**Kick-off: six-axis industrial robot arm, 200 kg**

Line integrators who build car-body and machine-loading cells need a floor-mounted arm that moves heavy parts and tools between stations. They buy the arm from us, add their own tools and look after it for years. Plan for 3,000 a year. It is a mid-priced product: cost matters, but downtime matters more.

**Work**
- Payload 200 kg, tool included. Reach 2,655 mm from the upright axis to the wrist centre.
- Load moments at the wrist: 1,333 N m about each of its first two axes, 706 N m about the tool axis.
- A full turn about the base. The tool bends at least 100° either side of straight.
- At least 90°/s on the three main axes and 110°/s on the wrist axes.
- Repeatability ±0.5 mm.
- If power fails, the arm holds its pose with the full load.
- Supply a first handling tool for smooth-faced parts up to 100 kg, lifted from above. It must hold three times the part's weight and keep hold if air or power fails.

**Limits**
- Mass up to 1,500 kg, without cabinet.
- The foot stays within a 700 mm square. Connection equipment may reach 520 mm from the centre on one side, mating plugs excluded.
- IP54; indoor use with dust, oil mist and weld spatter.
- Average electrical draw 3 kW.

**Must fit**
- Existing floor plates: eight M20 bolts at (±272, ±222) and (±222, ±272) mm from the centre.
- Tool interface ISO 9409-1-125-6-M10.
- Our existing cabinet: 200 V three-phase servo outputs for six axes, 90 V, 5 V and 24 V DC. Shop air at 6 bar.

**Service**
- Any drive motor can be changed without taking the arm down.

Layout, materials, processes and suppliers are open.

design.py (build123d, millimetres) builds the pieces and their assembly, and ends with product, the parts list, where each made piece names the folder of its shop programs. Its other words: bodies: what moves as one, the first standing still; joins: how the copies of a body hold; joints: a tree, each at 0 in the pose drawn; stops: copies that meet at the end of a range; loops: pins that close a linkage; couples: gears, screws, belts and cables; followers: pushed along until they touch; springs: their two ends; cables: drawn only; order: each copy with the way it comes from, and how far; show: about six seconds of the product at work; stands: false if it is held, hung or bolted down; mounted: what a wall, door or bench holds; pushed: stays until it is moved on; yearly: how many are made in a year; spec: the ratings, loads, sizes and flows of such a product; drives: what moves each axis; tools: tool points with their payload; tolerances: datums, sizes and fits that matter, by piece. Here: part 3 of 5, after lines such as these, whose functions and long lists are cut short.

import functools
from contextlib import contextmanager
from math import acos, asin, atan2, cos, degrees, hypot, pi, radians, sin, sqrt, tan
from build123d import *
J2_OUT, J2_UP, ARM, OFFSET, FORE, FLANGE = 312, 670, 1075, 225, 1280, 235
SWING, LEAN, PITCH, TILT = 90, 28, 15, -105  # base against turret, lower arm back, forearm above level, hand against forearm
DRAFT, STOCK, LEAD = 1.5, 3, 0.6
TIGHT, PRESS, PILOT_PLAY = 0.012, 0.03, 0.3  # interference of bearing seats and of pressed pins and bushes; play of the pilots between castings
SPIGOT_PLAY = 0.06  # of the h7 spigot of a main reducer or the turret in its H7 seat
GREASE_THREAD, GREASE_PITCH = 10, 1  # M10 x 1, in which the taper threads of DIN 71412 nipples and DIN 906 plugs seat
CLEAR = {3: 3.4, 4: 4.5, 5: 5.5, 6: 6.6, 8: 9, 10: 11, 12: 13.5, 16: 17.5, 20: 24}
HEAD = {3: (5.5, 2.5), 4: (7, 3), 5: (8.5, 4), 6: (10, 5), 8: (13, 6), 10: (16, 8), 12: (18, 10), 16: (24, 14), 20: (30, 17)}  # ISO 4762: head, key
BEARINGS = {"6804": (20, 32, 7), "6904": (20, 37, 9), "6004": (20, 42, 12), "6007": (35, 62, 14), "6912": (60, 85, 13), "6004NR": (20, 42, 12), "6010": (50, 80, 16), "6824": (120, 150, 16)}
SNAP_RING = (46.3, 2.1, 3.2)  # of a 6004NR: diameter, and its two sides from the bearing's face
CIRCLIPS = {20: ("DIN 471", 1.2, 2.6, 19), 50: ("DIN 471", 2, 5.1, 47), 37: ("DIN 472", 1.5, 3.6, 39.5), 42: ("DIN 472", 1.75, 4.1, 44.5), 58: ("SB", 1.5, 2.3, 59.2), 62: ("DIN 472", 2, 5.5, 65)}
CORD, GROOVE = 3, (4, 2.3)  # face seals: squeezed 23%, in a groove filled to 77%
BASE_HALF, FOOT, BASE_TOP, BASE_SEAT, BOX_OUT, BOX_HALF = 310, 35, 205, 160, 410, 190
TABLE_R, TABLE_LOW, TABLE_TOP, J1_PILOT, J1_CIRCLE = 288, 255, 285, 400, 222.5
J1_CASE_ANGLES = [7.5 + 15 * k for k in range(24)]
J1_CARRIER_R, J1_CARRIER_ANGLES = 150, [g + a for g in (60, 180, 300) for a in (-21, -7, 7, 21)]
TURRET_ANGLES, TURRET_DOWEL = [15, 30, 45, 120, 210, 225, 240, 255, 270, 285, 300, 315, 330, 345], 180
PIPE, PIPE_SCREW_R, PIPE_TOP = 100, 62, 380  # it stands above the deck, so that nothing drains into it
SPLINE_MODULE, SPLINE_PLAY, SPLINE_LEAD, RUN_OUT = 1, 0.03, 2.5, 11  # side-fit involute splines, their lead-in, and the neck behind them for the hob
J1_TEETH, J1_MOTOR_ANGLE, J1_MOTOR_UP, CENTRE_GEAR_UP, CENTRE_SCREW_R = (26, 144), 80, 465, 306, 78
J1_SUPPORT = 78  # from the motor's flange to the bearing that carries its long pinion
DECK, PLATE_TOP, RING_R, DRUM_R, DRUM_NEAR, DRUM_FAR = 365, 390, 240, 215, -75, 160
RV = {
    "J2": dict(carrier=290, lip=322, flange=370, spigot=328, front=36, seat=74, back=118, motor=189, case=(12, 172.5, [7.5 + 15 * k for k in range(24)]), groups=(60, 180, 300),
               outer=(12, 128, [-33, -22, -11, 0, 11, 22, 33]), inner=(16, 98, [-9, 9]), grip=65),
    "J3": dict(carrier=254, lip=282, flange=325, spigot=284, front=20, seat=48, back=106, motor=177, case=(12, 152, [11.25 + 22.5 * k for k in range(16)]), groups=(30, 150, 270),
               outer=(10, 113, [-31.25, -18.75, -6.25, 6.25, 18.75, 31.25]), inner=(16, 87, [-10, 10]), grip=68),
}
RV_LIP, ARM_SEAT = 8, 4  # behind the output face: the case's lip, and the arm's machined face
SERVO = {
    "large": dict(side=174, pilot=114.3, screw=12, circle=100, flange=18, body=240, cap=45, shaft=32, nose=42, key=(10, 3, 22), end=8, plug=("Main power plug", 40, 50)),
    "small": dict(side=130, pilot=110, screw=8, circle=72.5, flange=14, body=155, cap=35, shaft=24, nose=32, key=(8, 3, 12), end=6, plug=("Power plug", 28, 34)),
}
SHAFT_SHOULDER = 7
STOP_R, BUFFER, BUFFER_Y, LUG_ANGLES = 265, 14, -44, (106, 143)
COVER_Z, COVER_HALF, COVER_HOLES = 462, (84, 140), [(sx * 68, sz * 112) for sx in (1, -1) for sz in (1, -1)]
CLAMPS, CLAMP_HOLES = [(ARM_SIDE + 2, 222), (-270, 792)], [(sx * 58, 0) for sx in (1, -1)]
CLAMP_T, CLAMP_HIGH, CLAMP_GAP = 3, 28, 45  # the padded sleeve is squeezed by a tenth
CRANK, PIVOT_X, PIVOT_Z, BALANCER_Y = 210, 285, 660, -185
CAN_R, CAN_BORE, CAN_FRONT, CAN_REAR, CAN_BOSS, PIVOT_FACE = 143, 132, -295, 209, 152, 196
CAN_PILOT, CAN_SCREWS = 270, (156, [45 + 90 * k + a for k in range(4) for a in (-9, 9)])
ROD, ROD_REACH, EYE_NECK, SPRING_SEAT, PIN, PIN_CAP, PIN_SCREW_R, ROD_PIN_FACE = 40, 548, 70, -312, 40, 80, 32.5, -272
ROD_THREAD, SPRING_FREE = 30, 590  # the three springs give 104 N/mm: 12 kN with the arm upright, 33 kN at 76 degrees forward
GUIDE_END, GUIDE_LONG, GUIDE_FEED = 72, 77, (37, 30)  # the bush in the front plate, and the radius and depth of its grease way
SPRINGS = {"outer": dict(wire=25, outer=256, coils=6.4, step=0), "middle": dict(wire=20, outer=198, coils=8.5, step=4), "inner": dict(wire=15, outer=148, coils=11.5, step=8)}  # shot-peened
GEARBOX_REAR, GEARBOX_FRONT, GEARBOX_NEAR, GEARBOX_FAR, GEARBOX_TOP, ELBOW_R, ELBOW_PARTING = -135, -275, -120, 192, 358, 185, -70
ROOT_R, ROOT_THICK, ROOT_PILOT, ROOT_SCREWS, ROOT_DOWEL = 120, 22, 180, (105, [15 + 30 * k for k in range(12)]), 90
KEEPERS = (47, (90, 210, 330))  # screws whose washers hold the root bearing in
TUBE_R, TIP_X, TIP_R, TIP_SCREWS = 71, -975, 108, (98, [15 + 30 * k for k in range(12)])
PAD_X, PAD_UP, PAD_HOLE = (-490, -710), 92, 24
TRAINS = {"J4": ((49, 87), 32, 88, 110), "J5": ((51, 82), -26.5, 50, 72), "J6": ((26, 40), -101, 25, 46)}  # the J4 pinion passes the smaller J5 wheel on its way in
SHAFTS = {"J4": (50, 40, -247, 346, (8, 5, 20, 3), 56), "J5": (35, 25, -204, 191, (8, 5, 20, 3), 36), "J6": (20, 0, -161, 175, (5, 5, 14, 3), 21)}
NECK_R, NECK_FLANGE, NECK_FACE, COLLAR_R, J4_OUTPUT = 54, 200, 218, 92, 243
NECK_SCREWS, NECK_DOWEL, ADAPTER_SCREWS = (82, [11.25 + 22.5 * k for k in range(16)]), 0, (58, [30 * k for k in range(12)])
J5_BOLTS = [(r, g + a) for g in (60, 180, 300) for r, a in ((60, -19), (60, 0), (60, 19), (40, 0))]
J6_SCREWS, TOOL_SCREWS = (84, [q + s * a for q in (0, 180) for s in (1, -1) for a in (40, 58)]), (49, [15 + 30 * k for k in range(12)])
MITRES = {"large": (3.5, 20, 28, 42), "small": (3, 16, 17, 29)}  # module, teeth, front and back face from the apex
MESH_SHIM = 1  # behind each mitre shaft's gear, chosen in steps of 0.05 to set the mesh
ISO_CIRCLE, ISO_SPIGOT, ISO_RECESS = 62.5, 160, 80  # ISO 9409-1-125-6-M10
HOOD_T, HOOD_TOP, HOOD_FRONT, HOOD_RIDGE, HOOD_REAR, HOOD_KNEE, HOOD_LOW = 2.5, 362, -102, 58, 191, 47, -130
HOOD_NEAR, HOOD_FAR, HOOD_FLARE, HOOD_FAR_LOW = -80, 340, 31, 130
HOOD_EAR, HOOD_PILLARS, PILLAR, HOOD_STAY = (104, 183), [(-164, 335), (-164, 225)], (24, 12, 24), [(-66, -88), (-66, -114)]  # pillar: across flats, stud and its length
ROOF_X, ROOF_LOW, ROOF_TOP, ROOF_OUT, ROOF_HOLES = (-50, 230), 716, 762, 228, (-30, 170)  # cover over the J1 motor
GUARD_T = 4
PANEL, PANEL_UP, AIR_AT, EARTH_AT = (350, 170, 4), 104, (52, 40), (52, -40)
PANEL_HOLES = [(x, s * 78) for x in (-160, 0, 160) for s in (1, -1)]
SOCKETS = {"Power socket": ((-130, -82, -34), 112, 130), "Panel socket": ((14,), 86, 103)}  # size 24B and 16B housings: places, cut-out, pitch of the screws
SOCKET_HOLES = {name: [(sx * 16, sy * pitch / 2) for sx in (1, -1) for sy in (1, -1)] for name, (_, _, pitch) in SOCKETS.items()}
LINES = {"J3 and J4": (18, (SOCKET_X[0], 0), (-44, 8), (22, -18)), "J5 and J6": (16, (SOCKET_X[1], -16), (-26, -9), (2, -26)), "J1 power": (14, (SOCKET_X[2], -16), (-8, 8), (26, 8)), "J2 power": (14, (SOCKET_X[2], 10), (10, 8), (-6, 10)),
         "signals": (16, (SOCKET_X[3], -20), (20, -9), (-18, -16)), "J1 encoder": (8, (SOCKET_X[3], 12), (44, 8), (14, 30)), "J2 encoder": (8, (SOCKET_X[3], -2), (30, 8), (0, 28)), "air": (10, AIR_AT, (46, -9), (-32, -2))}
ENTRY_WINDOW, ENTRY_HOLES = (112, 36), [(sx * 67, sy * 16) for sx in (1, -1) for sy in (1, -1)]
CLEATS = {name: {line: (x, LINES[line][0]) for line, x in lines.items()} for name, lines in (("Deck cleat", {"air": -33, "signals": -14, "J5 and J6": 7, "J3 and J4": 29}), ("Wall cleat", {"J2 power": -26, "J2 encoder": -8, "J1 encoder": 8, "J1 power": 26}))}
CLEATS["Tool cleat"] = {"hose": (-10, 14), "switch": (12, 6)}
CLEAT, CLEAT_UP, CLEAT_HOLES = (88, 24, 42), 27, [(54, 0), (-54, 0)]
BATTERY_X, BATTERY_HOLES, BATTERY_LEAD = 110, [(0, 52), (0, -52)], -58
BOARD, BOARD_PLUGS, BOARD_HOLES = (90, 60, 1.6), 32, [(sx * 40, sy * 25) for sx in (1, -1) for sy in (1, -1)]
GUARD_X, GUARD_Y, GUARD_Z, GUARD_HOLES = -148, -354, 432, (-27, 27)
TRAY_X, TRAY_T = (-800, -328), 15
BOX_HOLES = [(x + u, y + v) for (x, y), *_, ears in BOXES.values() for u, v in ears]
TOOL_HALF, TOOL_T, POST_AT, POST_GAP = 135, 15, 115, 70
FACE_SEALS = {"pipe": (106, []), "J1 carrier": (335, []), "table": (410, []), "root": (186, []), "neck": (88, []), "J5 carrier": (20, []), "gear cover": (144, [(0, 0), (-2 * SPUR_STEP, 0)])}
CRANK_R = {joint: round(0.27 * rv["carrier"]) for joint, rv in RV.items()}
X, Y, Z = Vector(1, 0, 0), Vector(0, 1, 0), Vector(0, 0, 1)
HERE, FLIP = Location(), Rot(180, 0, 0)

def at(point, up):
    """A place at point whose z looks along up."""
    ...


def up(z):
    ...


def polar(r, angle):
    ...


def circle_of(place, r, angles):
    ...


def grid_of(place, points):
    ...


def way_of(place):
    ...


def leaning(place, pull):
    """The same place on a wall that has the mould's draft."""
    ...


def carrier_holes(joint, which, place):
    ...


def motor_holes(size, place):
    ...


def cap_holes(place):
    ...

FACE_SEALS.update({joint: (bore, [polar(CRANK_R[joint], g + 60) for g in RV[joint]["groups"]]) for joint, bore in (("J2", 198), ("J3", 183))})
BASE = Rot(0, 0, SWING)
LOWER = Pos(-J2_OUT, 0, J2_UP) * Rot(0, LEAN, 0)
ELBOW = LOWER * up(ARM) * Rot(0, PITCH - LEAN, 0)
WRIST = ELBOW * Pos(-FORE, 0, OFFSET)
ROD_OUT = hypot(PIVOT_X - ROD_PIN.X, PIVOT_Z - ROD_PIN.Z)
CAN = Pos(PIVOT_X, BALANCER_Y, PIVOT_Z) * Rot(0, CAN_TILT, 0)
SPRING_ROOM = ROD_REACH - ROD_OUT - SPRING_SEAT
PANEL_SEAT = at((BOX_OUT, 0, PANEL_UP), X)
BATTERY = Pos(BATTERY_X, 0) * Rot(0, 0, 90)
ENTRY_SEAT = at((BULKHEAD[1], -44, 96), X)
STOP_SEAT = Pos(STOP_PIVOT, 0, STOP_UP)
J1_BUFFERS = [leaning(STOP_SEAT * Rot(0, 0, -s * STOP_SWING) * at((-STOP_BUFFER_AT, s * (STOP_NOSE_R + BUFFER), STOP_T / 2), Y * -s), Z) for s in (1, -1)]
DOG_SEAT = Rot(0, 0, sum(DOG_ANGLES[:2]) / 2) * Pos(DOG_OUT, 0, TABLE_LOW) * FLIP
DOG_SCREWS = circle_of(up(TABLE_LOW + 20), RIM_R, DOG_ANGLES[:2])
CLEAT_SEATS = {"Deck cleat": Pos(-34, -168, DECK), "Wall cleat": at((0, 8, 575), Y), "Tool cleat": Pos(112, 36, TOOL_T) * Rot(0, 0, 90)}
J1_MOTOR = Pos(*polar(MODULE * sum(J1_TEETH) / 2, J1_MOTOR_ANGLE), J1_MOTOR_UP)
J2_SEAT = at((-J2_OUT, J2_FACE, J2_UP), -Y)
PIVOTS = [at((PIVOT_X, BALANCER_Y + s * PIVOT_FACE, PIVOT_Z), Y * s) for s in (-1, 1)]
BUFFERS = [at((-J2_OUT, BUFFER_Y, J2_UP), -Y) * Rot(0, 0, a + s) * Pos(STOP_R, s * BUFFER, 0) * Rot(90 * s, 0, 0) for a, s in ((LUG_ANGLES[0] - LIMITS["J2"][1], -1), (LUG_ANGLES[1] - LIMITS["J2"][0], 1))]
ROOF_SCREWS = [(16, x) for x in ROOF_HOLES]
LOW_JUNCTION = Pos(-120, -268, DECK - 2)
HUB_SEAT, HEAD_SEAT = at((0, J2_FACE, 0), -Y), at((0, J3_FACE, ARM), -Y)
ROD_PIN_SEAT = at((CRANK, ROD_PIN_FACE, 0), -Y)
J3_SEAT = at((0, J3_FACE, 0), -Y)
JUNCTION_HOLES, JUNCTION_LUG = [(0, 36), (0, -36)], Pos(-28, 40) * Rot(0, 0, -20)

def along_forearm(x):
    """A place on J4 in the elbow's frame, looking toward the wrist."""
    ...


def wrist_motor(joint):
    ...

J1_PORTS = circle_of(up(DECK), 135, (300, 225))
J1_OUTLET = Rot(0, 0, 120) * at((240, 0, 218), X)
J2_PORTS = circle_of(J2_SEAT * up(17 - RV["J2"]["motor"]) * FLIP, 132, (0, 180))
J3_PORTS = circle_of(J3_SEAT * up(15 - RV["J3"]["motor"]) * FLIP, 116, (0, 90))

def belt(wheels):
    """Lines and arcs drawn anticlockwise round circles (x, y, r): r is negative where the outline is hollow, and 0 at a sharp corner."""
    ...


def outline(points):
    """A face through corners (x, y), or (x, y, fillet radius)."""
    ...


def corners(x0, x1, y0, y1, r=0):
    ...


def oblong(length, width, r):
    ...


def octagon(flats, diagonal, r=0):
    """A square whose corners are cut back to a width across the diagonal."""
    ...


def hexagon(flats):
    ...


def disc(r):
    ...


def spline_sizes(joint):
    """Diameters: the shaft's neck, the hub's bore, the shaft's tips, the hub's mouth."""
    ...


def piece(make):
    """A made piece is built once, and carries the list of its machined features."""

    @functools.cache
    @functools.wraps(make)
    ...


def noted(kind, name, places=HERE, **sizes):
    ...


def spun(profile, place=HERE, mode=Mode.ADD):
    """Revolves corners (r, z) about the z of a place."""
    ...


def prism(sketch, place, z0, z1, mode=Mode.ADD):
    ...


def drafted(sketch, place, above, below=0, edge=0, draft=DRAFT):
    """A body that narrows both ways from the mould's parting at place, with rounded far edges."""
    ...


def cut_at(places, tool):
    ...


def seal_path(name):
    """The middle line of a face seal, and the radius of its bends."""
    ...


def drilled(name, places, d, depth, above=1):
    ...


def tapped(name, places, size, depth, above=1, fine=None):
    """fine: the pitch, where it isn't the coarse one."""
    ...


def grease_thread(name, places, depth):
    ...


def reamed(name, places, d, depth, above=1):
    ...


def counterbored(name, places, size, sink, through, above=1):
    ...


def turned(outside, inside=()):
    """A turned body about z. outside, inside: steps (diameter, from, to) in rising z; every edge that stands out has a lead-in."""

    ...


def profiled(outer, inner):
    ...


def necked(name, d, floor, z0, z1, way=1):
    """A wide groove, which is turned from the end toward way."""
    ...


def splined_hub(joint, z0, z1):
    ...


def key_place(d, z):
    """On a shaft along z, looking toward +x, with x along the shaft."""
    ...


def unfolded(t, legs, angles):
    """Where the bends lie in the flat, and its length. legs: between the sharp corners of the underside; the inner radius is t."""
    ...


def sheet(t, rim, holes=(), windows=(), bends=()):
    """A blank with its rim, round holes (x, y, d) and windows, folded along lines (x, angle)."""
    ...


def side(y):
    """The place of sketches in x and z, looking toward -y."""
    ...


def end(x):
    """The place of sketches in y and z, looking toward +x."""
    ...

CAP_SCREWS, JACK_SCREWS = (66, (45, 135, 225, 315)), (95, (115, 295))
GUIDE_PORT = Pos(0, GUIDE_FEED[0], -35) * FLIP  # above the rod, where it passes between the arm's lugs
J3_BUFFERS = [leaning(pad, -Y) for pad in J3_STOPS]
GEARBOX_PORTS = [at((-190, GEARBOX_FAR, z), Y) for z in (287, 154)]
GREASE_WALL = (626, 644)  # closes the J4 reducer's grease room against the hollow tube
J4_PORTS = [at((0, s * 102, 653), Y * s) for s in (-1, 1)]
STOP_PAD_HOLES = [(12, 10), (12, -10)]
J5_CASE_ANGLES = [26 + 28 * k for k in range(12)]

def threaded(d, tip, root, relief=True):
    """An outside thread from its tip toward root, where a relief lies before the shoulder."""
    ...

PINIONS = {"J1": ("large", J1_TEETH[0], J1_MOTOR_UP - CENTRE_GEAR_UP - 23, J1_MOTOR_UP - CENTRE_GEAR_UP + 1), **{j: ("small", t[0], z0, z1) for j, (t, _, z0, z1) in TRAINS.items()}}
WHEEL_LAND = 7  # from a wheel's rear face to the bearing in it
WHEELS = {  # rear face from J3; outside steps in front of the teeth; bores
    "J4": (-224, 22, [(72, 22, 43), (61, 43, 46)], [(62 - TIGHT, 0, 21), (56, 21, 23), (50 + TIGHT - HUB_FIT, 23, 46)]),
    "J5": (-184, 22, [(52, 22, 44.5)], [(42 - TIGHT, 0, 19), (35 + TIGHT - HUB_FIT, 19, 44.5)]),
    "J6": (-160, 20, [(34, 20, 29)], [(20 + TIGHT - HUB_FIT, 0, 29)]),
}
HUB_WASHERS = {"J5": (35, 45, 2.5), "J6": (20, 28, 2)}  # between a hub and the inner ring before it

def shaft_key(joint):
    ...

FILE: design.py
@piece
def make_balancer_rod():
    with BuildPart() as rod:
        turned([(24, EYE_NECK - ROD_THREAD, EYE_NECK), (ROD, EYE_NECK, ROD_REACH), (24, ROD_REACH, ROD_REACH + 44)])
        threaded(24, EYE_NECK - ROD_THREAD, EYE_NECK)
        threaded(24, ROD_REACH + 44, ROD_REACH + 12, False)
    return rod.part


@piece
def make_spring_disc():
    with BuildPart() as plate:
        turned([(116, -16, -8), (156, -8, -4), (204, -4, 0), (246, 0, 10), (120, 10, 18)], [(ROD + 1, -16, 0), (24.1, 0, 18)])
    return plate.part


@piece
def make_guide_bush():
    with BuildPart() as bush:
        turned([(56 + 2 * PRESS, -GUIDE_LONG, 0), (66, 0, 5)], [(ROD + 0.15, -GUIDE_LONG, 5)])  # the bore closes by 0.05 when it is pressed in
        feed = GUIDE_FEED[1] - GUIDE_END
        necked("grease groove", ROD, ROD + 3, feed - 4, feed + 4, -1)
        drilled("grease hole", at((0, 28, feed), Y), 6, 9)
    return bush.part


def pin_cap(bush):
    """The cap's screws, and the grease way from its nipple to the middle of the bush."""
    counterbored("screws", cap_holes(up(10)), 6, 6.5, 10)
    grease_thread("grease port", up(10), 10)
    drilled("grease way", up(10), 8, 14 - bush)
    drilled("grease cross way", at((0, PIN / 2, bush), Y), 4, PIN + 1)


@piece
def make_pivot_pin():
    shoulder = CAN_BOSS + 0.3 - PIVOT_FACE
    with BuildPart() as pin:
        turned([(PIN - 0.05, shoulder - 19, shoulder), (49.97, shoulder, 0), (PIN_CAP, 0, 10)])
        pin_cap(shoulder - 10)
    return pin.part


@piece
def make_rod_pin():
    with BuildPart() as pin:
        turned([(PIN - 0.04, -142, 0), (PIN_CAP, 0, 10)])
        pin_cap(ROD_PIN_FACE - BALANCER_Y)
    return pin.part


@piece
def make_hood_pillar():
    (flats, stud, deep), long = PILLAR, HOOD_FAR - GEARBOX_FAR
    with BuildPart() as pillar:
        turned([(stud, -deep, 0), (30, 0, long)])
        prism(hexagon(flats), HERE, -deep, long, Mode.INTERSECT)
        threaded(stud, -deep, 0)
        tapped("hood screw", up(long), 8, 20)
    return pillar.part


@piece
def make_tool_post():
    with BuildPart() as post:
        turned([(16, -76, 0), (24, 0, POST_GAP)])
        threaded(16, -76, -45, False)
        tapped("plate screw", up(POST_GAP), 10, 20)
    return post.part


# ================================================================ sheet metal
def holes_of(points, size, x=0):
    return [(x + u, v, CLEAR[size]) for u, v in points]


HOOD_SLOPE = degrees(atan2(HOOD_TOP - HOOD_KNEE, HOOD_REAR - HOOD_RIDGE))
HOOD_FOLD = HOOD_RIDGE - 8


def hood_edge(z):
    return HOOD_RIDGE + (HOOD_TOP - z) / tan(radians(HOOD_SLOPE))


@piece
def make_hood_wrap():
    t, slope = HOOD_T, radians(HOOD_SLOPE)
    bends, long = unfolded(t, [HOOD_RIDGE - HOOD_FRONT, (HOOD_TOP - HOOD_KNEE) / sin(slope), HOOD_KNEE - HOOD_LOW], [-HOOD_SLOPE, HOOD_SLOPE - 90])
    near, far, knee, fold = HOOD_NEAR - t, HOOD_FAR + t, bends[1][0], HOOD_FOLD - HOOD_FRONT
    with BuildPart() as wrap:
        sheet(t, [(0, near - fold * tan(radians(HOOD_FLARE))), (fold, near), (long, near, 5), (long, 110, 10), (knee + 2, 275), (knee - 2, 275), (knee - (HOOD_FAR_LOW - HOOD_KNEE) / sin(slope), far), (0, far)],
              holes_of([(HOOD_LOW - z, y) for y, z in HOOD_STAY], 8, long), bends=bends)
    return wrap.part


@piece
def make_hood_near_wall():
    """x runs forward from the fold, where the wall flares out over the harness."""
    bends, long = unfolded(HOOD_T, [0, (HOOD_FOLD - HOOD_FRONT) / cos(radians(HOOD_FLARE))], [-HOOD_FLARE])
    rim = [(hood_edge(106), 106), (157, 106), (121, 148, 150), (HOOD_FOLD + 4, 184), (HOOD_FOLD - 4, 184), (-40, 224, 40), (HOOD_FOLD - long, 224, 5), (HOOD_FOLD - long, HOOD_TOP), (HOOD_RIDGE, HOOD_TOP, 2)]
    with BuildPart() as wall:
        sheet(HOOD_T, [(HOOD_FOLD - x, *rest) for x, *rest in rim], [(HOOD_FOLD - HOOD_EAR[0], HOOD_EAR[1], CLEAR[6])], bends=bends)
    return wall.part


@piece
def make_hood_far_wall():
    with BuildPart() as wall:
        sheet(HOOD_T, [(-178, HOOD_FAR_LOW + 60, 10), (-118, HOOD_FAR_LOW, 10), (hood_edge(HOOD_FAR_LOW), HOOD_FAR_LOW), (HOOD_RIDGE, HOOD_TOP, 2), (-178, HOOD_TOP, 10)], holes_of(HOOD_PILLARS, 8))
    return wall.part


@piece
def make_arm_cover():
    (a, b), t = COVER_HALF, 2
    with BuildPart() as cover:
        sheet(t, corners(-a, a, -b, b, 6), holes_of(COVER_HOLES, 6))
    return cover.part


CLAMP_HALF = 72


@piece
def make_cable_clamp(high, wide):
    bends, long = unfolded(CLAMP_T, [30, high, 2 * CLAMP_HALF - 60, high, 30], [90, -90, -90, 90])
    inset = CLAMP_HALF - CLAMP_HOLES[0][0]
    with BuildPart() as clamp:
        sheet(CLAMP_T, corners(0, long, -wide / 2, wide / 2, 4), holes_of([(inset, 0), (long - inset, 0)], 6), bends=bends)
    return clamp.part


GUARD_HIGH = 108


@piece
def make_cable_guard():
    """x runs up the bracket and y forward; the lip folds in over the harness."""
    bends, long = unfolded(GUARD_T, [GUARD_HIGH, 44], [-90])
    with BuildPart() as guard:
        sheet(GUARD_T, [(0, -10, 4), (GUARD_HIGH - 12, -10, 4), (GUARD_HIGH - 12, 34, 2), (long, 34, 4), (long, 92, 4), (0, 92, 4)], holes_of([(z, 0) for z in GUARD_HOLES], 6, GUARD_HIGH / 2), bends=bends)
    return guard.part


@piece
def make_motor_cover():
    """x runs up the turret's wall and y rearward; the roof folds out over the J1 motor."""
    bends, long = unfolded(GUARD_T, [ROOF_TOP - ROOF_LOW, ROOF_OUT], [90])
    with BuildPart() as cover:
        sheet(GUARD_T, [(0, ROOF_X[0], 4), (long, ROOF_X[0], 90), (long, ROOF_X[1], 90), (0, ROOF_X[1], 4)], holes_of(ROOF_SCREWS, 6), bends=bends)
    return cover.part


@piece
def make_connector_panel():
    long, high, t = PANEL
    with BuildPart() as panel:
        sheet(t, corners(-long / 2, long / 2, -high / 2, high / 2, 8), holes_of([*PANEL_HOLES, EARTH_AT], 6) + [(BATTERY_X, BATTERY_LEAD, 14), (*AIR_AT, 16.5)],
              [corners(x - 17.5, x + 17.5, -cut / 2, cut / 2, 3) for places, cut, _ in SOCKETS.values() for x in places])
        tapped("socket and battery box screws", grid_of(up(t), [(x + u, v) for name in SOCKETS for x in SOCKETS[name][0] for u, v in SOCKET_HOLES[name]]) + grid_of(BATTERY * up(t), BATTERY_HOLES), 4, t + 2)
        drilled("standoffs", grid_of(BATTERY * up(t), BOARD_HOLES), 4.2, t + 1)
    return panel.part


@piece
def make_battery_board():
    long, high, t = BOARD
    with BuildPart() as board:
        prism(oblong(long, high, 0), HERE, 0, t)
        cut_at(grid_of(HERE, BOARD_HOLES), Solid.make_cylinder(1.6, t))
    return board.part


@piece
def make_balancer_cap():
    with BuildPart() as cap:
        sheet(5, disc(76), holes_of([polar(CAP_SCREWS[0], a) for a in CAP_SCREWS[1]], 5))
    return cap.part


@piece
def make_stop_pad():
    with BuildPart() as pad:
        sheet(5, corners(-20, 20, -18, 18, 3), holes_of(STOP_PAD_HOLES, 5))
    return pad.part


@piece
def make_tray():
    with BuildPart() as tray:
        sheet(TRAY_T, corners(*TRAY_X, -55, 55, 8))
        counterbored("pad screws", grid_of(up(TRAY_T), [(x, s * PAD_HOLE) for x in PAD_X for s in (1, -1)]), 10, 10.5, TRAY_T)
        tapped("box screws", grid_of(up(TRAY_T), BOX_HOLES), 6, TRAY_T + 2)
    return tray.part


POSTS = [(sx * POST_AT, sy * POST_AT) for sx in (1, -1) for sy in (1, -1)]
CUP_HOLES, EJECTOR_AT, EJECTOR_HOLES = [polar(45, a) for a in (45, 135, 225, 315)], (-105, 0), [(0, 72), (0, -72)]


@piece
def make_tool_plate():
    with BuildPart() as plate:
        sheet(TOOL_T, corners(-TOOL_HALF, TOOL_HALF, -TOOL_HALF, TOOL_HALF, 15), holes_of(POSTS, 16) + [(0, 0, ISO_RECESS), (*EJECTOR_AT, 20)])
        drilled("flange screws", circle_of(up(TOOL_T), ISO_CIRCLE, range(30, 360, 60)), CLEAR[10], TOOL_T + 1)
        reamed("dowel", circle_of(up(TOOL_T), ISO_CIRCLE, [0]), 10, TOOL_T + 1)
        tapped("cleat screws", grid_of(CLEAT_SEATS["Tool cleat"], CLEAT_HOLES), 6, TOOL_T + 2)
    return plate.part

@piece
def make_cup_plate():
    with BuildPart() as plate:
        sheet(TOOL_T, corners(-TOOL_HALF, TOOL_HALF, -TOOL_HALF, TOOL_HALF, 15), [(0, 0, 30)])
        drilled("post and cup screws", grid_of(up(TOOL_T), POSTS + CUP_HOLES), CLEAR[10], TOOL_T + 1)
        tapped("ejector screws", grid_of(Pos(*EJECTOR_AT, TOOL_T), EJECTOR_HOLES), 6, TOOL_T + 2)
    return plate.part


# ================================================================ bought parts
def female(places, size, depth, pitch=None):
    """Tapped holes of a bought part."""
    cut_at(noted("female", "thread", places, d=size, depth=depth, pitch=pitch), Solid.make_cylinder(size / 2, depth + 1, Plane((0, 0, -depth))))


def male(place, d, long, pitch):
    spun(corners(0, d / 2, -2, long), noted("male", "thread", place, d=d, depth=-long, pitch=pitch)[0])


def through(places, d, depth):
    cut_at(places, Solid.make_cylinder(d / 2, depth, Plane((0, 0, -depth))))


@functools.cache
def make_screw(size, long):
    (head, key), tip, edge = HEAD[size], min(0.12 * size, 0.6), HEAD[size][0] / 20
    with BuildPart() as screw:
        spun([(0, -long), (size / 2 - tip, -long), (size / 2, tip - long), (size / 2, 0), (head / 2, 0), (head / 2, 0.9 * size), (head / 2 - edge, size), (0, size)])
        prism(hexagon(key), HERE, 0.45 * size, size, Mode.SUBTRACT)
    return screw.part


@functools.cache
def make_nut(size, flats, high):
    with BuildPart() as nut:
        prism(hexagon(flats), HERE, 0, high)
        spun([(size / 2, 0), (flats / 2, 0), (0.6 * flats, 0.08 * flats), (0.6 * flats, high - 0.08 * flats), (flats / 2, high), (size / 2, high)], mode=Mode.INTERSECT)
    return nut.part


@functools.cache
def make_lock_nut(size, flats, high):
    with BuildPart() as nut:
        add(make_nut(size, flats, high))
        spun([(size / 2, high), (0.47 * flats, high), (0.4 * flats, high + 0.3 * size), (size / 2, high + 0.3 * size)])
    return nut.part


@functools.cache
def make_ring(bore, d, high):
    with BuildPart() as ring:
        spun(corners(bore / 2, d / 2, 0, high))
    return ring.part


def make_shim(bore, d, thick):
    return make_ring(bore + 0.1, d - 0.1, thick)


@functools.cache
def make_bearing_ring(name, outer):
    """The row of balls is drawn as a ridge of the inner ring."""
    bore, d, wide = BEARINGS[name]
    r, ball, play, rim = (bore + d) / 4, (d - bore) / 9, 0.03 * outer, (d if outer else bore) / 2
    with BuildPart() as ring:
        spun([(rim, 0), (r + play, 0), (r + play, wide / 2 - ball), (r + play + ball, wide / 2), (r + play, wide / 2 + ball), (r + play, wide), (rim, wide)])
        if outer and name.endswith("NR"):
            spun(corners(rim - 1, SNAP_RING[0] / 2, *SNAP_RING[1:]))
    return ring.part


@functools.cache
def make_lip_seal(shaft, d, wide):
    with BuildPart() as seal:
        spun([(shaft / 2 + 2, 0), (d / 2, 0), (d / 2, wide), (d / 2 - 2, wide), (d / 2 - 2, 2), (shaft / 2 + 3.5, 2), (shaft / 2 + 2, wide - 1), (shaft / 2, wide - 1), (shaft / 2, wide - 2)])
    return seal.part


@functools.cache
def make_o_ring(bore, cord):
    with BuildPart() as ring:
        Torus((bore + cord) / 2, cord / 2)
    return ring.part


def o_groove(d, cord, z):
    spun(corners(d / 2 - 0.8 * cord, d / 2 + 1, z - 0.68 * cord, z + 0.68 * cord), mode=Mode.SUBTRACT)


@functools.cache
def make_laid_o_ring(name):
    """An O-ring as it lies in a groove that isn't round."""
    path = seal_path(name)[0](0).outer_wire()
    with BuildPart() as ring:
        sweep(Plane(path @ 0, z_dir=path % 0) * disc(CORD / 2), path)
    return ring.part


@functools.cache
def make_circlip(size):
    """An open ring of even width, without its eyes"""
    _, thick, wide, floor = CIRCLIPS[size]
    with BuildPart() as clip:
        spun(corners(*sorted((floor / 2, floor / 2 + (wide if floor < size else -wide))), 0, thick))
        prism(outline(corners(-size, 0, -size / 12, size / 12)), HERE, 0, thick, Mode.SUBTRACT)
    return clip.part


@functools.cache
def make_earth_lug():
    with BuildPart() as lug:
        prism(belt([(0, 0, 5.5), (0, 12, 3)]), HERE, 0, 1)
        spun(corners(0, 3, 9, 17), at((0, 0, 3.2), Y))
        through([up(1)], 6.5, 1)
    return lug.part


@piece
def make_air_inlet():
    with BuildPart() as inlet:
        male(FLIP, 16, 18, 1.5)
        prism(hexagon(22), HERE, 0, 7)
        spun(corners(0, 9, 7, 22))
        through([up(22)], 10, 40)
    return inlet.part


@functools.cache
def make_key(wide, high, long, depth):
    with BuildPart() as key:
        prism(oblong(long, wide, wide / 2), HERE, -depth, high - depth)
    return key.part


@functools.cache
def make_dowel(d, long):
    with BuildPart() as dowel:
        spun([(0, 0), (d / 2 - 1, 0), (d / 2, 1), (d / 2, long - 1), (d / 2 - 1, long), (0, long)])
    return dowel.part


@piece
def make_grease_nipple():
    with BuildPart() as nipple:
        male(FLIP, GREASE_THREAD, 7, GREASE_PITCH)
        prism(hexagon(11), HERE, 0, 4)
        spun([(0, 4), (3.5, 4), (2.4, 8), (3.3, 10, 1), (2, 12.5), (0, 12.5)])
    return nipple.part


@piece
def make_grease_plug():
    """DIN 906, without the taper of its thread"""
    r, long = GREASE_THREAD / 2, 8
    with BuildPart() as plug:
        noted("male", "thread", FLIP, d=GREASE_THREAD, depth=-long, pitch=GREASE_PITCH)
        spun([(0, -long), (r - LEAD, -long), (r, LEAD - long), (r, 0), (0, 0)])
        prism(hexagon(5), HERE, -4, 0, Mode.SUBTRACT)
    return plug.part


@piece
def make_buffer():
    with BuildPart() as buffer:
        spun([(0, 0), (25, 0), (25, BUFFER, 3), (0, BUFFER)])
        male(FLIP, 10, 15, 1.5)
    return buffer.part


def power_socket(size):
    return at((SERVO[size]["side"] / 2, 0, 32 - SERVO[size]["body"]), X)


def encoder_socket(size):
    motor = SERVO[size]
    return at((motor["side"] / 4, 0, 11 - motor["body"] - motor["cap"]), X)


@piece
def make_motor_case(size):
    """Flange, stator and brake housing; z = 0 is the flange's face, and the shaft points along z."""
    motor = SERVO[size]
    wide, rear, journal_r = motor["side"], -motor["body"], motor["shaft"] / 2 + 4.03
    with BuildPart() as case:
        prism(oblong(wide, wide, 8), HERE, -motor["flange"], 0)
        prism(octagon(wide, wide - 2), HERE, rear, -motor["flange"])
        spun([(0, 0), (motor["pilot"] / 2, 0), (motor["pilot"] / 2, 5.4), (motor["pilot"] / 2 - LEAD, 6), (0, 6)])
        o_groove(motor["pilot"], 2, 2.8)
        spun([(0, 7), (journal_r, 7), (journal_r, -25), (wide / 4 + 1, -25), (wide / 4 + 1, rear + 50), (journal_r, rear + 50), (journal_r, rear + 36), (wide / 3, rear + 36), (wide / 3, rear), (0, rear)], mode=Mode.SUBTRACT)
        through(motor_holes(size, HERE), CLEAR[motor["screw"]], motor["flange"])
        male(power_socket(size), motor["plug"][1], 12, 1.5)
    return case.part


@piece
def make_motor_rotor(size):
    motor = SERVO[size]
    rear, neck, (key, proud, key_long) = -motor["body"], motor["shaft"] + 8, motor["key"]
    with BuildPart() as rotor:
        turned([(10, rear - 10, rear + 2), (neck, rear + 2, rear + 50.3), (motor["side"] / 2, rear + 50.3, -25.3), (neck, -25.3, SHAFT_SHOULDER), (motor["shaft"], SHAFT_SHOULDER, motor["nose"])])
        prism(oblong(key_long, key, key / 2), key_place(motor["shaft"], 9 + key_long / 2), -3, proud)
        female([up(motor["nose"])], motor["end"], 24)
    return rotor.part


def make_motor_brake(size):
    return make_ring(SERVO[size]["shaft"] + 9, 2 * SERVO[size]["side"] / 3, 36)


def make_motor_encoder(size):
    return make_ring(10.5, SERVO[size]["side"] / 2.5, 14)


@piece
def make_motor_cap(size):
    motor = SERVO[size]
    wide, rear = motor["side"], -motor["body"]
    with BuildPart() as cap:
        add(drafted(octagon(wide - 2, wide - 4, 6), up(rear), 0, motor["cap"] - 23, 3, 10))
        spun([(0, rear), (wide / 4 + 2, rear), (wide / 4, rear - motor["cap"], 2), (0, rear - motor["cap"])])
        spun(corners(0, wide / 5, rear - 14, rear), mode=Mode.SUBTRACT)
        male(encoder_socket(size), 16, 12, 1)
    return cap.part


@piece
def make_plug(thread, d, pitch):
    """A keyed angle plug with a coupling nut; its lead leaves toward +x."""
    with BuildPart() as plug:
        spun([(0, 2), (d / 2, 2), (d / 2, 15), (d / 2 - 2, 15), (d / 2 - 2, 13 + d, 6), (0, 13 + d)])
        spun([(0, 0), (0.36 * d, 0), (0.36 * d, d - 6), (0.28 * d, d), (0, d)], at((0, 0, 14 + d / 2), X))
        noted("female", "thread", up(2) * FLIP, d=thread, depth=10, pitch=pitch)
        through([up(12)], thread, 11)
    return plug.part


@piece
def make_rv_case(joint):
    """z = 0 is the output face; the motor lies toward -z."""
    rv = RV[joint]
    with BuildPart() as case:
        turned([(rv["spigot"] - SPIGOT_PLAY, -rv["back"], -rv["seat"]), (rv["flange"], -rv["seat"], -rv["front"]), (rv["lip"], -rv["front"], -RV_LIP)], race(rv["carrier"] + 0.1, -rv["back"], -RV_LIP, 0))
        o_groove(rv["spigot"], 3, -rv["seat"] - 8)
        through(circle_of(up(-rv["front"]), *rv["case"][1:]), CLEAR[12], rv["seat"] - rv["front"])
    return case.part


def race(d, z0, z1, play, top=None):
    """The round face between a reducer's case and carrier, with the step of its main bearings."""
    a, b = z0 + (z1 - z0) / 3 - play, z1 - (z1 - z0) / 3 + play
    return [(d, z0, a), (d - 3, a, b), (d, b, z1 if top is None else top)]


def crank_places(joint):
    return circle_of(up(-RV[joint]["back"]), CRANK_R[joint], [g + 60 for g in RV[joint]["groups"]])


@piece
def make_rv_carrier(joint):
    rv = RV[joint]
    with BuildPart() as carrier:
        turned(race(rv["carrier"] - SPIGOT_PLAY, -rv["back"], -RV_LIP, 0.05, 0), [(40, -rv["back"], -8), (130, -8, 0)])
        through([p * up(rv["back"]) for p in crank_places(joint)], 36, rv["back"])
        for which in ("outer", "inner"):
            female(carrier_holes(joint, which, HERE), rv[which][0], 28)
    return carrier.part


@functools.cache
def make_crank(gear, d, long, gap=8, wide=12):
    """A crankshaft of a cycloidal reducer with its spur gear, whose teeth aren't drawn; z = 0 is the carrier's input side."""
    with BuildPart() as crank:
        spun([(0, long), (d / 2, long), (d / 2, -gap), (gear, -gap), (gear, -gap - wide), (d / 2, -gap - wide), (d / 2, -gap - wide - 1.5), (0.4 * d, -gap - wide - 1.5), (0.4 * d, -gap - wide - 3), (0, -gap - wide - 3)])
    return crank.part


@functools.cache
def make_rv_input():
    with BuildPart() as gear:
        turned([(50, SHAFT_SHOULDER, 47), (26, 47, 66)], [(SERVO["large"]["shaft"], SHAFT_SHOULDER, 43), (CLEAR[8], 43, 66)])
        prism(outline(corners(0, 19.3, -5, 5)), HERE, 0, 36, Mode.SUBTRACT)
    return gear.part


J1_CARRIER_TOP = 272
J1_CRANKS = [p * FLIP for p in circle_of(up(J1_CARRIER_TOP), 128, (0, 120, 240))]


@piece
def make_j1_case():
    with BuildPart() as case:
        turned([(J1_PILOT, 172, 208), (480, 208, TABLE_LOW), (J1_PILOT - SPIGOT_PLAY, TABLE_LOW, 270)], race(360.1, 172, 270, 0))
        o_groove(J1_PILOT, 3, TABLE_LOW + 8)
        female(circle_of(up(TABLE_LOW), J1_CIRCLE, J1_CASE_ANGLES), 12, 28)
        female([J1_OUTLET], GREASE_THREAD, 12, GREASE_PITCH)
        through([J1_OUTLET], 8, 64)
    return case.part


@piece
def make_j1_carrier():
    bolts = circle_of(up(J1_CARRIER_TOP), J1_CARRIER_R, J1_CARRIER_ANGLES)
    with BuildPart() as carrier:
        turned([(360, BASE_SEAT, race(360, 172, 270, 0.05)[0][2]), *race(360, 172, 270, 0.05, J1_CARRIER_TOP)[1:]], [(140, BASE_SEAT, J1_CARRIER_TOP - 16), (150 - TIGHT, J1_CARRIER_TOP - 16, J1_CARRIER_TOP)])
        through(bolts, CLEAR[16], J1_CARRIER_TOP - BASE_SEAT)
        through(bolts, 26, 26)
        through([p * FLIP for p in J1_CRANKS], 36, 90)
    return carrier.part


@piece
def make_j1_sun():
    with BuildPart() as sun:
        turned([(120, 256, 272), (129, 272, 275), (152, 275, 294), (176, 294, CENTRE_GEAR_UP), (132, CENTRE_GEAR_UP, 326), (129, 326, 328), (120, 328, 344)], [(106, 256, 344)])
        female(circle_of(up(CENTRE_GEAR_UP), CENTRE_SCREW_R, range(0, 360, 45)), 8, 11)
    return sun.part


J4_CRANKS = circle_of(up(-88), 54, (15, 135, 255))


@piece
def make_wrist_case(joint):
    with BuildPart() as case:
        if joint == "J4":
            turned([(160, -88, -62), (2 * TIP_R, -62, -50), (181, -50, -4)], race(140.1, -88, -4, 0))
            o_groove(160, 2, -68)
            through(circle_of(up(-50), *TIP_SCREWS), CLEAR[8], 12)
        elif joint == "J5":
            turned([(92, -64, -58), (2 * TIP_R, -58, -46), (176, -46, -4)], [(28.06, -64, -46), (41, -46, -40), *race(140.1, -40, -4, 0)])
            o_groove(92, 2, -61)
            through(circle_of(up(-40), 33, (0, 120, 240)), 10, 24)  # grease ways
            through(circle_of(up(-46), TIP_SCREWS[0], J5_CASE_ANGLES), CLEAR[8], 12)
        else:
            turned([(60, -60, -52), (150, -52, -3)], [(22.06, -60, -42), (35, -42, -36), *race(112.1, -36, -3, 0)])
            prism(Face(octagon(168, 190, 8).outer_wire(), [disc(70).outer_wire()]), HERE, -52, -40)
            o_groove(60, 2, -56)
            through(circle_of(up(-36), 22.5, (0, 120, 240)), 6, 24)  # grease ways
            through(circle_of(up(-40), *J6_SCREWS), CLEAR[8], 12)
    return case.part


@piece
def make_wrist_carrier(joint):
    with BuildPart() as carrier:
        if joint == "J4":
            turned(race(140, -88, -4, 0.05, 0), [(56.06, -88, -82.05), (59.06, -82.05, -75.95), (56.06, -75.95, -70), (42, -70, 0)])
            through([p * up(50) for p in J4_CRANKS], 16, 50)
            female(circle_of(HERE, *ADAPTER_SCREWS), 10, 18)
        elif joint == "J5":
            turned([(140, -39.9, race(140, -40, -4, 0.05)[0][2]), *race(140, -40, -4, 0.05, 0)[1:]], [(80, -39.9, -38.4), (12, -38.4, 0)])
            female([Pos(*polar(r, a)) for r, a in J5_BOLTS], 10, 18)
        else:
            turned([(112, -35.9, race(112, -36, -3, 0.05)[0][2]), *race(112, -36, -3, 0.05, 0)[1:]], [(56, -35.9, -34.4), (8.5, -34.4, 0)])
            female([HERE], GREASE_THREAD, 12, GREASE_PITCH)  # grease outlet
            female(circle_of(HERE, *TOOL_SCREWS), 8, 14)
    return carrier.part


@functools.cache
def make_j4_sun():
    """Takes the splined end of the outer drive shaft; a lip seal runs on its ground outside, and its bearing in the carrier holds it both ways."""
    _, bore, _, mouth = spline_sizes("J4")
    with BuildPart() as sun:
        profiled([(30, -130), (31, -127.5), (31, -88.1), (28, -88.1), (28, -82), (29.5, -82), (29.5, -76), (28, -76), (28, -71)], [(mouth / 2, -130), (bore / 2, SPLINE_LEAD - 130), (bore / 2, -102), (21, -102), (21, -71)])
        splined_hub("J4", -130, -102)
    return sun.part


@functools.cache
def make_input_shaft(d, front, back, inside):
    """A wrist reducer's input shaft with its key; z runs from the apex of its mitre wheel."""
    with BuildPart() as shaft:
        turned([(d + PRESS, front + 0.5, back), (d + 8, back, inside + 0.05), (d + 20, inside + 0.05, inside + 6)])
        prism(oblong(back - front - 2, 5, 2.5), key_place(d, (front + back) / 2), -2, 2)
    return shaft.part


def make_spring(which):
    spring = SPRINGS[which]
    return make_ring(spring["outer"] - 2 * spring["wire"], spring["outer"], SPRING_ROOM - spring["step"])


def make_box(long, wide, high, ears, size, r=4, foot=4):
    """A housing on a mounting foot that reaches out to its screws."""
    with BuildPart() as box:
        prism(oblong(long, wide, r), HERE, 0, high)
        fillet(box.faces().sort_by(Axis.Z)[-1].edges(), r / 2)
        for x, y in ears:
            u, v = max(min(x, long / 2 - 2 * size), 2 * size - long / 2), max(min(y, wide / 2 - 2 * size), 2 * size - wide / 2)
            prism(belt([(x, y, 1.3 * size), (u, v, 1.3 * size)]), HERE, 0, foot)
        through(grid_of(up(foot), ears), CLEAR[size], foot)
    return box.part


def make_cleat(name):
    with BuildPart() as cleat:
        add(make_box(*CLEAT, CLEAT_HOLES, 6))
        for x, d in CLEATS[name].values():
            through([at((x, CLEAT[1] / 2, CLEAT_UP), Y)], d, CLEAT[1])
    return cleat.part


def make_cable_entry():
    with BuildPart() as entry:
        add(make_box(ENTRY_WINDOW[0] + 10, ENTRY_WINDOW[1] + 20, 18, ENTRY_HOLES, 5))
        for d, _, hole, _ in LINES.values():
            through([Pos(*hole, 18)], d, 18)
    return entry.part


@piece
def make_cup_holder():
    with BuildPart() as holder:
        turned([(120, 0, 36), (96, 36, 50)], [(12, 0, 24), (24, 24, 50)])
        female(grid_of(FLIP, CUP_HOLES), 10, 20)
        noted("female", "thread", up(50), d=24, depth=26)
    return holder.part


@piece
def make_suction_cup():
    with BuildPart() as cup:
        spun([(6, 0), (70, 0, 10), (116, 34), (114, 37), (68, 14, 10), (6, 14)])
        male(FLIP, 24, 24, 3)
        through([up(5)], 12, 30)
    return cup.part


# ================================================================ copies and their order of assembly
PLACES, BODIES, JOINS, ORDER, PIECES = {}, {"base": []}, [], [[]], {}


def copy(name, body, *places):
    """Enters copies of a piece, and gives their names."""
    known = PLACES.setdefault(name, [])
    names = [f"{name}-{len(known) + k + 1}" for k in range(len(places))]
    known += places
    BODIES.setdefault(body, []).extend(names)
    return names


def put(names, place=None, travel=150):
    """A step of assembly: the copies come in along the z of place."""
    ORDER[-1].append({"put": names, **({} if place is None else {"from": list(way_of(place)), "travel": travel})})
    return names


def fit(name, body, place, travel=150, turn=HERE):
    return put(copy(name, body, place), place * turn if ORDER[-1] else None, travel)[0]


@contextmanager
def group(name, place, travel, *further):
    """What is built aside first, and then comes in along the z of place."""
    ORDER.append([])
    yield
    steps = ORDER.pop()
    ORDER[-1].append({"group": name, "steps": steps})
    lead(["@" + name], way_of(place) * travel, *further)


def join(a, b, how="press"):
    JOINS.append([a, b, how])
    return a


def lead(names, *moves):
    """A step of assembly whose way in has several moves, given from the place outward."""
    ORDER[-1].append({"put": names, "path": [list(move) for move in moves]})
    return names


def screws(size, long, body, places, lift=0, around=None):
    """Class 12.9, set with medium thread locker."""
    name = f"Screw M{size}x{long}"
    PIECES[name] = {"bought": f"ISO4762 M{size}x{long}", "finish": "blackened steel"}
    fasteners(name, long, body, places, lift, around)


def fasteners(name, long, body, places, lift=0, around=None):
    """around: the place of a neck that they stand about; they come in toward it from the side."""
    names = copy(name, body, *[p * up(lift) for p in places])
    if around is None:
        put(names, places[0], long + 10)
    else:
        for one, p in zip(names, places):
            lead([one], way_of(p) * (long + 2), (p.position - around.position) * 2)


def bearing(size, place, shaft, housing, turn=HERE, travel=60, slides=None):
    """shaft, housing: (body, copy). slides: the ring that has a sliding seat."""
    rings = []
    for ring, (body, holder) in (("inner", shaft), ("outer", housing)):
        rings += copy(f"Bearing {size} {ring}", body, place)
        if ring != slides:
            join(rings[-1], holder)
    put(rings, place * turn, travel)


def shim(bore, d, thick, body, place, travel=60, turn=HERE):
    name = f"Shim {bore}x{d}x{thick}"
    PIECES[name] = {"bought": f"shim washer {bore} x {d} x {thick}" + ", chosen in steps of 0.05" * (thick == MESH_SHIM), "material": "steel", "finish": "steel"}
    fit(name, body, place, travel, turn)


def o_ring(d, cord, body, place):
    """Stretched over a spigot into its groove, and squeezed 20%."""
    ORDER[-1].append({"put": copy(o_ring_name(round(d - 1.6 * cord), cord), body, place), "in_place": "opened"})


def o_ring_name(bore, cord, laid=False):
    name = f"O-ring {bore}x{cord}"
    PIECES[name] = {"bought": f"O-ring {bore} x {cord}, NBR 70, laid to its groove's shape" if laid else f"ORING {bore}x{cord}", "material": "rubber NBR", "finish": "black rubber"}
    return name


def face_seal(name, body, face):
    bore, centres = FACE_SEALS[name]
    fit(o_ring_name(bore, CORD, bool(centres)), body, face * up(-GROOVE[1] / 2), 60)


def circlip(size, body, place, travel=25):
    """Sprung with pliers over its shaft or into its bore."""
    if size > 20:
        fit(f"Circlip {size}", body, place, travel)
    else:
        ORDER[-1].append({"put": copy(f"Circlip {size}", body, place), "in_place": "opened"})


def dowel(body, place, holder):
    join(fit("Dowel", body, place * up(-12), 40), holder)


def key(sizes, body, place, shaft):
    return join(fit("Key {}x{}x{}".format(*sizes), body, place, 10), shaft)


def mesh_angle(teeth, angle):
    """How a pinion that stands at angle about its wheel is turned, for the wheel to have a tooth at 0."""
    return angle + 180 + 180 / teeth[0] + angle * teeth[1] / teeth[0]


MOTORS = {}
PHASE = {"J4": 0, "J5": 0, "J6": 180 / MITRES["small"][1] + TILT}  # how the drive shafts are turned for their mitre gears to mesh


def motor(joint, size, body, place, gear, bolt, phase=0, outlets=(0, 0)):
    """A servo motor with its O-ring, pinion and draw bolt (seat, length), then its screws and plugs."""
    servo, name, rotor = SERVO[size], size.capitalize() + " motor ", place * Rot(0, 0, phase)
    with group(joint + " motor", place * FLIP, 200):
        unit = put(copy(name + "case", body, place) + copy(name + "rotor", joint + " rotor", rotor) + copy(name + "brake", body, place * up(-servo["body"]))
                   + copy(name + "encoder", body, place * up(-servo["body"] - 14)) + copy(name + "cap", body, place))
        o_ring(servo["pilot"], 2, body, place * up(2.8))
        if joint == "J1":
            with group("J1 pinion", rotor, 60):
                pinion = ("J1 rotor", fit(gear, "J1 rotor", rotor))
                bearing("6010", rotor * up(J1_SUPPORT), pinion, (body, "Turret-1"), FLIP, 100, "outer")
                circlip(50, "J1 rotor", rotor * up(J1_SUPPORT) * FLIP, 90)
        else:
            fit(gear, joint + " rotor", rotor, 60)
        screws(servo["end"], bolt[1], joint + " rotor", [rotor], bolt[0])
    screws(servo["screw"], 35 if size == "large" else 25, body, motor_holes(size, place * FLIP), servo["flange"])
    plugs = place * power_socket(size) * Rot(0, 0, outlets[0]), place * encoder_socket(size) * Rot(0, 0, outlets[1])
    for kind, plug in zip((servo["plug"][0], "Encoder plug"), plugs):
        lead(copy(kind, body, plug), way_of(plug) * 12, way_of(place) * -250)
    MOTORS[joint] = dict(body=body, place=place, by=unit[:2], power=plugs[0] * Pos(servo["plug"][2], 0, 14 + servo["plug"][2] / 2), encoder=plugs[1] * Pos(20, 0, 24))


def main_reducer(joint, case_body, case, carrier_body, carrier):
    rv = RV[joint]
    with group(joint + " reducer", case, 200):
        put(copy(joint + " reducer case", case_body, case) + copy(joint + " reducer carrier", carrier_body, carrier) + copy(joint + " reducer crank", carrier_body, *[carrier * p for p in crank_places(joint)]))
        o_ring(rv["spigot"], 3, case_body, case * up(-rv["seat"] - 8))
    screws(12, 60 if joint == "J2" else 55, case_body, circle_of(case * up(-rv["front"]), *rv["case"][1:]))


def carrier_bolts(joint, place, lengths):
    for which, long in zip(("outer", "inner"), lengths):
        screws(RV[joint][which][0], long, "arm", carrier_holes(joint, which, place), RV[joint]["grip"])


def grease_ports(body, frame, ports):
    """A nipple in the inlet and a plug in the outlet."""
    for name, port in zip(("Grease nipple", "Grease plug"), ports):
        fit(name, body, frame * port, 20)


def junction(body, place):
    """Beside it a screw of its own holds the harness's earth lug on the casting's bare pad"""
    fit("Harness junction", body, place)
    screws(6, 12, body, grid_of(place, JUNCTION_HOLES), 4)
    fit("Earth lug", body, place * JUNCTION_LUG, 60)
    fit("Earth washer", body, place * JUNCTION_LUG * up(1), 60)
    screws(6, 12, body, [place * JUNCTION_LUG], 2)


def cleat(name, body, frame=HERE):
    fit(name, body, frame * CLEAT_SEATS[name], 50)
    screws(6, 12, body, grid_of(frame * CLEAT_SEATS[name], CLEAT_HOLES), 4)


def build_base():
    fit("Base", "base", BASE)
    for name in ("pipe", "J1 carrier"):
        face_seal(name, "base", up(BASE_SEAT))
    fit("Cable pipe", "base", BASE * up(BASE_SEAT))
    screws(6, 16, "base", circle_of(BASE * up(BASE_SEAT), PIPE_SCREW_R, (0, 90, 180, 270)), 8)
    put(copy("J1 reducer case", "turret", HERE) + copy("J1 reducer carrier", "base", BASE) + copy("J1 reducer crank", "base", *[BASE * p for p in J1_CRANKS]), HERE, 250)
    screws(16, 110, "base", circle_of(BASE * up(J1_CARRIER_TOP), J1_CARRIER_R, J1_CARRIER_ANGLES), -26)
    fit("Grease plug", "turret", J1_OUTLET, 12)
    o_ring(J1_PILOT, 3, "turret", up(TABLE_LOW + 8))
    for pad in J1_BUFFERS:
        lead(copy("Buffer", "base", BASE * pad), way_of(BASE * pad) * 16, Z * 80)
    fit("Swing stop", "swing stop", BASE * STOP_SEAT, 60)
    join(fit("Stop pin", "base", BASE * STOP_SEAT, 80), "Base-1")
    with group("table", HERE, 150):
        fit("Table", "turret", HERE)
        fit("Stop dog", "turret", DOG_SEAT, 40)
        screws(12, 35, "turret", DOG_SCREWS)
    screws(12, 40, "turret", circle_of(up(TABLE_TOP), J1_CIRCLE, J1_CASE_ANGLES), -13)
    face_seal("table", "turret", up(TABLE_TOP))
    dowel("turret", circle_of(up(TABLE_TOP), J1_CIRCLE, [TURRET_DOWEL])[0], "Table-1")
    with group("centre gear", HERE, 150):
        sun = ("centre gear", fit("J1 reducer sun", "centre gear", HERE))
        fit("Centre gear", "centre gear", up(CENTRE_GEAR_UP))
        screws(8, 20, "centre gear", circle_of(up(CENTRE_GEAR_UP), CENTRE_SCREW_R, range(0, 360, 45)), 11)
        bearing("6824", up(J1_CARRIER_TOP - 16), sun, ("base", "J1 reducer carrier-1"), FLIP)
        bearing("6824", up(328), sun, ("turret", "Turret-1"), slides="outer")
    fit("Cable entry", "base", BASE * ENTRY_SEAT)
    screws(5, 12, "base", grid_of(BASE * ENTRY_SEAT, ENTRY_HOLES), 4)
    panel = BASE * PANEL_SEAT
    with group("panel", panel, 100):
        fit("Connector panel", "base", panel)
        outside, board = panel * up(PANEL[2]), panel * BATTERY * up(PANEL[2] - 8) * FLIP
        for standoff in put(copy("Standoff", "base", *grid_of(board * up(-8), BOARD_HOLES)), panel, 20):
            join(standoff, "Connector panel-1")
        fit("Battery board", "base", board, 30)
        screws(3, 6, "base", grid_of(board, BOARD_HOLES), BOARD[2])
        for name, (places, _, _) in SOCKETS.items():
            put(copy(name, "base", *[outside * Pos(x, 0) for x in places]), panel, 50)
            screws(4, 8, "base", [p for x in places for p in grid_of(outside * Pos(x, 0), SOCKET_HOLES[name])], 4)
        fit("Air inlet", "base", outside * Pos(*AIR_AT), 50)
        fit("Inlet nut", "base", panel * Pos(*AIR_AT) * FLIP, 30)
        earth = panel * Pos(*EARTH_AT)
        screws(6, 16, "base", [earth], PANEL[2])
        fit("Earth lug", "base", earth * FLIP * Rot(0, 0, 90), 30)
        fit("Earth nut", "base", earth * FLIP * up(1), 30)
        fit("Battery box", "base", outside * BATTERY, 50)
        screws(4, 8, "base", grid_of(outside * BATTERY, BATTERY_HOLES), 4)
    screws(6, 12, "base", grid_of(panel, PANEL_HOLES), PANEL[2])  # on a bead of sealant, which isn't drawn


def build_turret():
    with group("turret", HERE, 150):
        fit("Turret", "turret", HERE)
        join(fit("Pipe seal", "turret", up(357) * FLIP, 100), "Turret-1")
    screws(16, 100, "turret", circle_of(up(DECK - 2), J1_CIRCLE, TURRET_ANGLES))
    grease_ports("turret", HERE, J1_PORTS)
    grease_ports("turret", HERE, J2_PORTS)
    cleat("Deck cleat", "turret")
    cleat("Wall cleat", "turret")
    motor("J1", "large", "turret", J1_MOTOR * FLIP, "J1 pinion", (PINIONS["J1"][3] - 8.5, 130), -mesh_angle(J1_TEETH, J1_MOTOR_ANGLE))
    main_reducer("J2", "turret", J2_SEAT, "arm", LOWER * HUB_SEAT)
    flange = J2_SEAT * up(-RV["J2"]["motor"])
    join(fit("Input seal", "turret", flange * up(24), 60, FLIP), "Turret-1")
    motor("J2", "large", "turret", flange * Rot(0, 0, -90), "J2 reducer input gear", (66, 45))
    for pad in BUFFERS:
        fit("Buffer", "turret", leaning(pad, -Y), 40)
    junction("turret", LOW_JUNCTION)

def build_arm():
    with group("lower arm", J2_SEAT, 8, (-30, 0, 20), (0, 0, 600)):
        fit("Lower arm", "arm", LOWER)
        for joint, place in (("J2", HUB_SEAT), ("J3", HEAD_SEAT)):
            face_seal(joint, "arm", LOWER * place * Rot(0, 0, 2 * RV[joint]["groups"][0]) * FLIP)
    carrier_bolts("J2", LOWER * HUB_SEAT, (85, 90))
    axis, eye = CAN * end(0), CAN * Pos(-ROD_OUT, 0, 0)
    rod, plate = axis * up(-ROD_OUT), axis * up(CAN_FRONT)
    with group("balancer", axis, 150, (500, 0, 400)):
        fit("Balancer can", "can", CAN)
        for s in (1, -1):
            join(fit("Pivot bush", "can", CAN * at((0, s * CAN_BOSS, 0), Y * s) * up(-20), 40), "Balancer can-1")
        with group("spring pack", plate * FLIP, 600):
            fit("Front plate", "can", plate)
            join(fit("Guide bush", "can", plate * up(GUIDE_END)), "Front plate-1")
            join(fit("Rod wiper", "can", plate * up(GUIDE_END - GUIDE_LONG) * FLIP, 50), "Front plate-1")
            fit("Grease nipple", "can", plate * GUIDE_PORT, 20)
            fit("Balancer rod", "rod", rod, 600)
            for which in SPRINGS:
                fit(which.capitalize() + " spring", "can", axis * up(SPRING_SEAT), 600)
            fit("Spring disc", "rod", rod * up(ROD_REACH))
            fit("Rod nut", "rod", rod * up(ROD_REACH + 18), 50)
            fit("Rod eye", "rod", eye * Rot(90, 0, 0), 60, Rot(0, -90, 0))  # tight on the shoulder, with thread locker
            join(fit("Eye bush", "rod", eye * side(20), 60), "Rod eye-1")
        screws(12, 50, "can", circle_of(plate * FLIP, *CAN_SCREWS), 32)
        fit("Balancer cap", "can", axis * up(CAN_REAR), 30)
        screws(5, 12, "can", circle_of(axis * up(CAN_REAR), *CAP_SCREWS), 5)
    for name, body, place in (("Pivot pin", "turret", PIVOTS[0]), ("Pivot pin", "turret", PIVOTS[1]), ("Rod pin", "arm", LOWER * ROD_PIN_SEAT)):
        fit(name, body, place, 170)
        screws(6, 16, body, cap_holes(place), 3.5)
        fit("Grease nipple", body, place * up(10), 20)
    screws(10, 16, "can", circle_of(axis * up(CAN_REAR), *JACK_SCREWS))  # in place of the two jack bolts, which hold the spring disc until the pins are in


def drive_shaft(joint):
    """The shaft comes in from the tip; its key and its wheel follow at the root."""
    body, (d, _, rear, _, sizes, _) = joint + " shaft", SHAFTS[joint]
    place = ELBOW * along_forearm(rear) * Rot(0, 0, -PHASE[joint])
    wheel, shaft = place * up(rear - WHEELS[joint][0]), fit(joint + " drive shaft", body, place, 1100)
    if joint in HUB_WASHERS:
        shim(*HUB_WASHERS[joint], body, wheel * up(WHEELS[joint][2][-1][2]), 40, FLIP)
    key(sizes, body, place * key_place(d, shaft_key(joint)), shaft)
    join(fit(joint + " wheel", body, wheel, 120, FLIP), shaft)


def build_elbow():
    seat_j3, root, output = ELBOW * J3_SEAT, ELBOW * along_forearm(GEARBOX_FRONT), ELBOW * along_forearm(J4_OUTPUT - FORE)
    with group("elbow", seat_j3 * FLIP, 200):
        fit("Elbow housing", "elbow", ELBOW)
        main_reducer("J3", "elbow", seat_j3, "arm", LOWER * HEAD_SEAT)
        flange = seat_j3 * up(-RV["J3"]["motor"])
        join(fit("Input seal", "elbow", flange * up(24), 60, FLIP), "Elbow housing-1")
        grease_ports("elbow", ELBOW, J3_PORTS)
        grease_ports("elbow", ELBOW, GEARBOX_PORTS)
        for pad in J3_BUFFERS:
            fit("Buffer", "elbow", ELBOW * pad, 20)
    carrier_bolts("J3", LOWER * HEAD_SEAT, (90, 90))
    motor("J3", "large", "elbow", flange, "J3 reducer input gear", (66, 45))
    dowel("elbow", circle_of(root, ROOT_SCREWS[0], [ROOT_DOWEL])[0], "Elbow housing-1")
    face_seal("root", "elbow", root)
    with group("forearm", root, 200):
        fit("Forearm", "elbow", root)
        join(fit("Root seal", "elbow", root * up(22) * FLIP, 60), "Forearm-1")
        join(fit("Sun seal", "elbow", root * up(GREASE_WALL[1] - 10), 100), "Forearm-1")
        grease_ports("elbow", root, J4_PORTS)
        bearing("6010", root * up(-5), ("J4 shaft", "J4 drive shaft-1"), ("elbow", "Forearm-1"), FLIP)
        keepers = [p * FLIP for p in circle_of(root * up(-5), *KEEPERS)]
        fasteners("Keeper washer", 12, "elbow", keepers)
        screws(6, 12, "elbow", keepers, 1.6)
        drive_shaft("J4")
        with group("J4 reducer", output, 150):
            put(copy("J4 reducer case", "elbow", output) + copy("J4 reducer carrier", "wrist", output) + copy("J4 reducer crank", "wrist", *[output * p for p in J4_CRANKS]) + copy("J4 reducer sun", "J4 shaft", output))
            o_ring(160, 2, "elbow", output * up(-68))
        screws(8, 30, "elbow", circle_of(output, *TIP_SCREWS), -50)
        with group("adapter", output, 60):
            fit("Adapter ring", "wrist", WRIST * end(0))
            face_seal("neck", "wrist", WRIST * end(J4_OUTPUT))
        screws(10, 30, "wrist", circle_of(output, *ADAPTER_SCREWS), J4_OUTPUT - NECK_FACE - 10.5)
        for outer, inner, size in (("J4", "J5", "6007"), ("J5", "J6", "6004")):
            place = ELBOW * along_forearm(WHEELS[outer][0] - WHEEL_LAND)
            bearing(size, place, (inner + " shaft", inner + " drive shaft-1"), (outer + " shaft", outer + " wheel-1"), FLIP)
            circlip(BEARINGS[size][1], outer + " shaft", place * FLIP)
            drive_shaft(inner)
    fasteners("Root washer", 2, "elbow", circle_of(root, *ROOT_SCREWS), ROOT_THICK, root)
    screws(12, 50, "elbow", circle_of(root, *ROOT_SCREWS), ROOT_THICK + 2.5, root)  # 80 Nm, for the aluminium threads; the locker seals the holes that reach the gear chamber
    for (joint, (teeth, angle, _, reach)), turn, bolt, outlets in zip(TRAINS.items(), (0, 0, 90), (90, 50, 25), ((-90, -90), (0, 0), (90, 0))):
        motor(joint, "small", "elbow", ELBOW * wrist_motor(joint) * Rot(0, 0, turn), joint + " pinion", (reach - 6.5, bolt), mesh_angle(teeth, angle) + PHASE[joint] * teeth[1] / teeth[0] - turn, outlets)
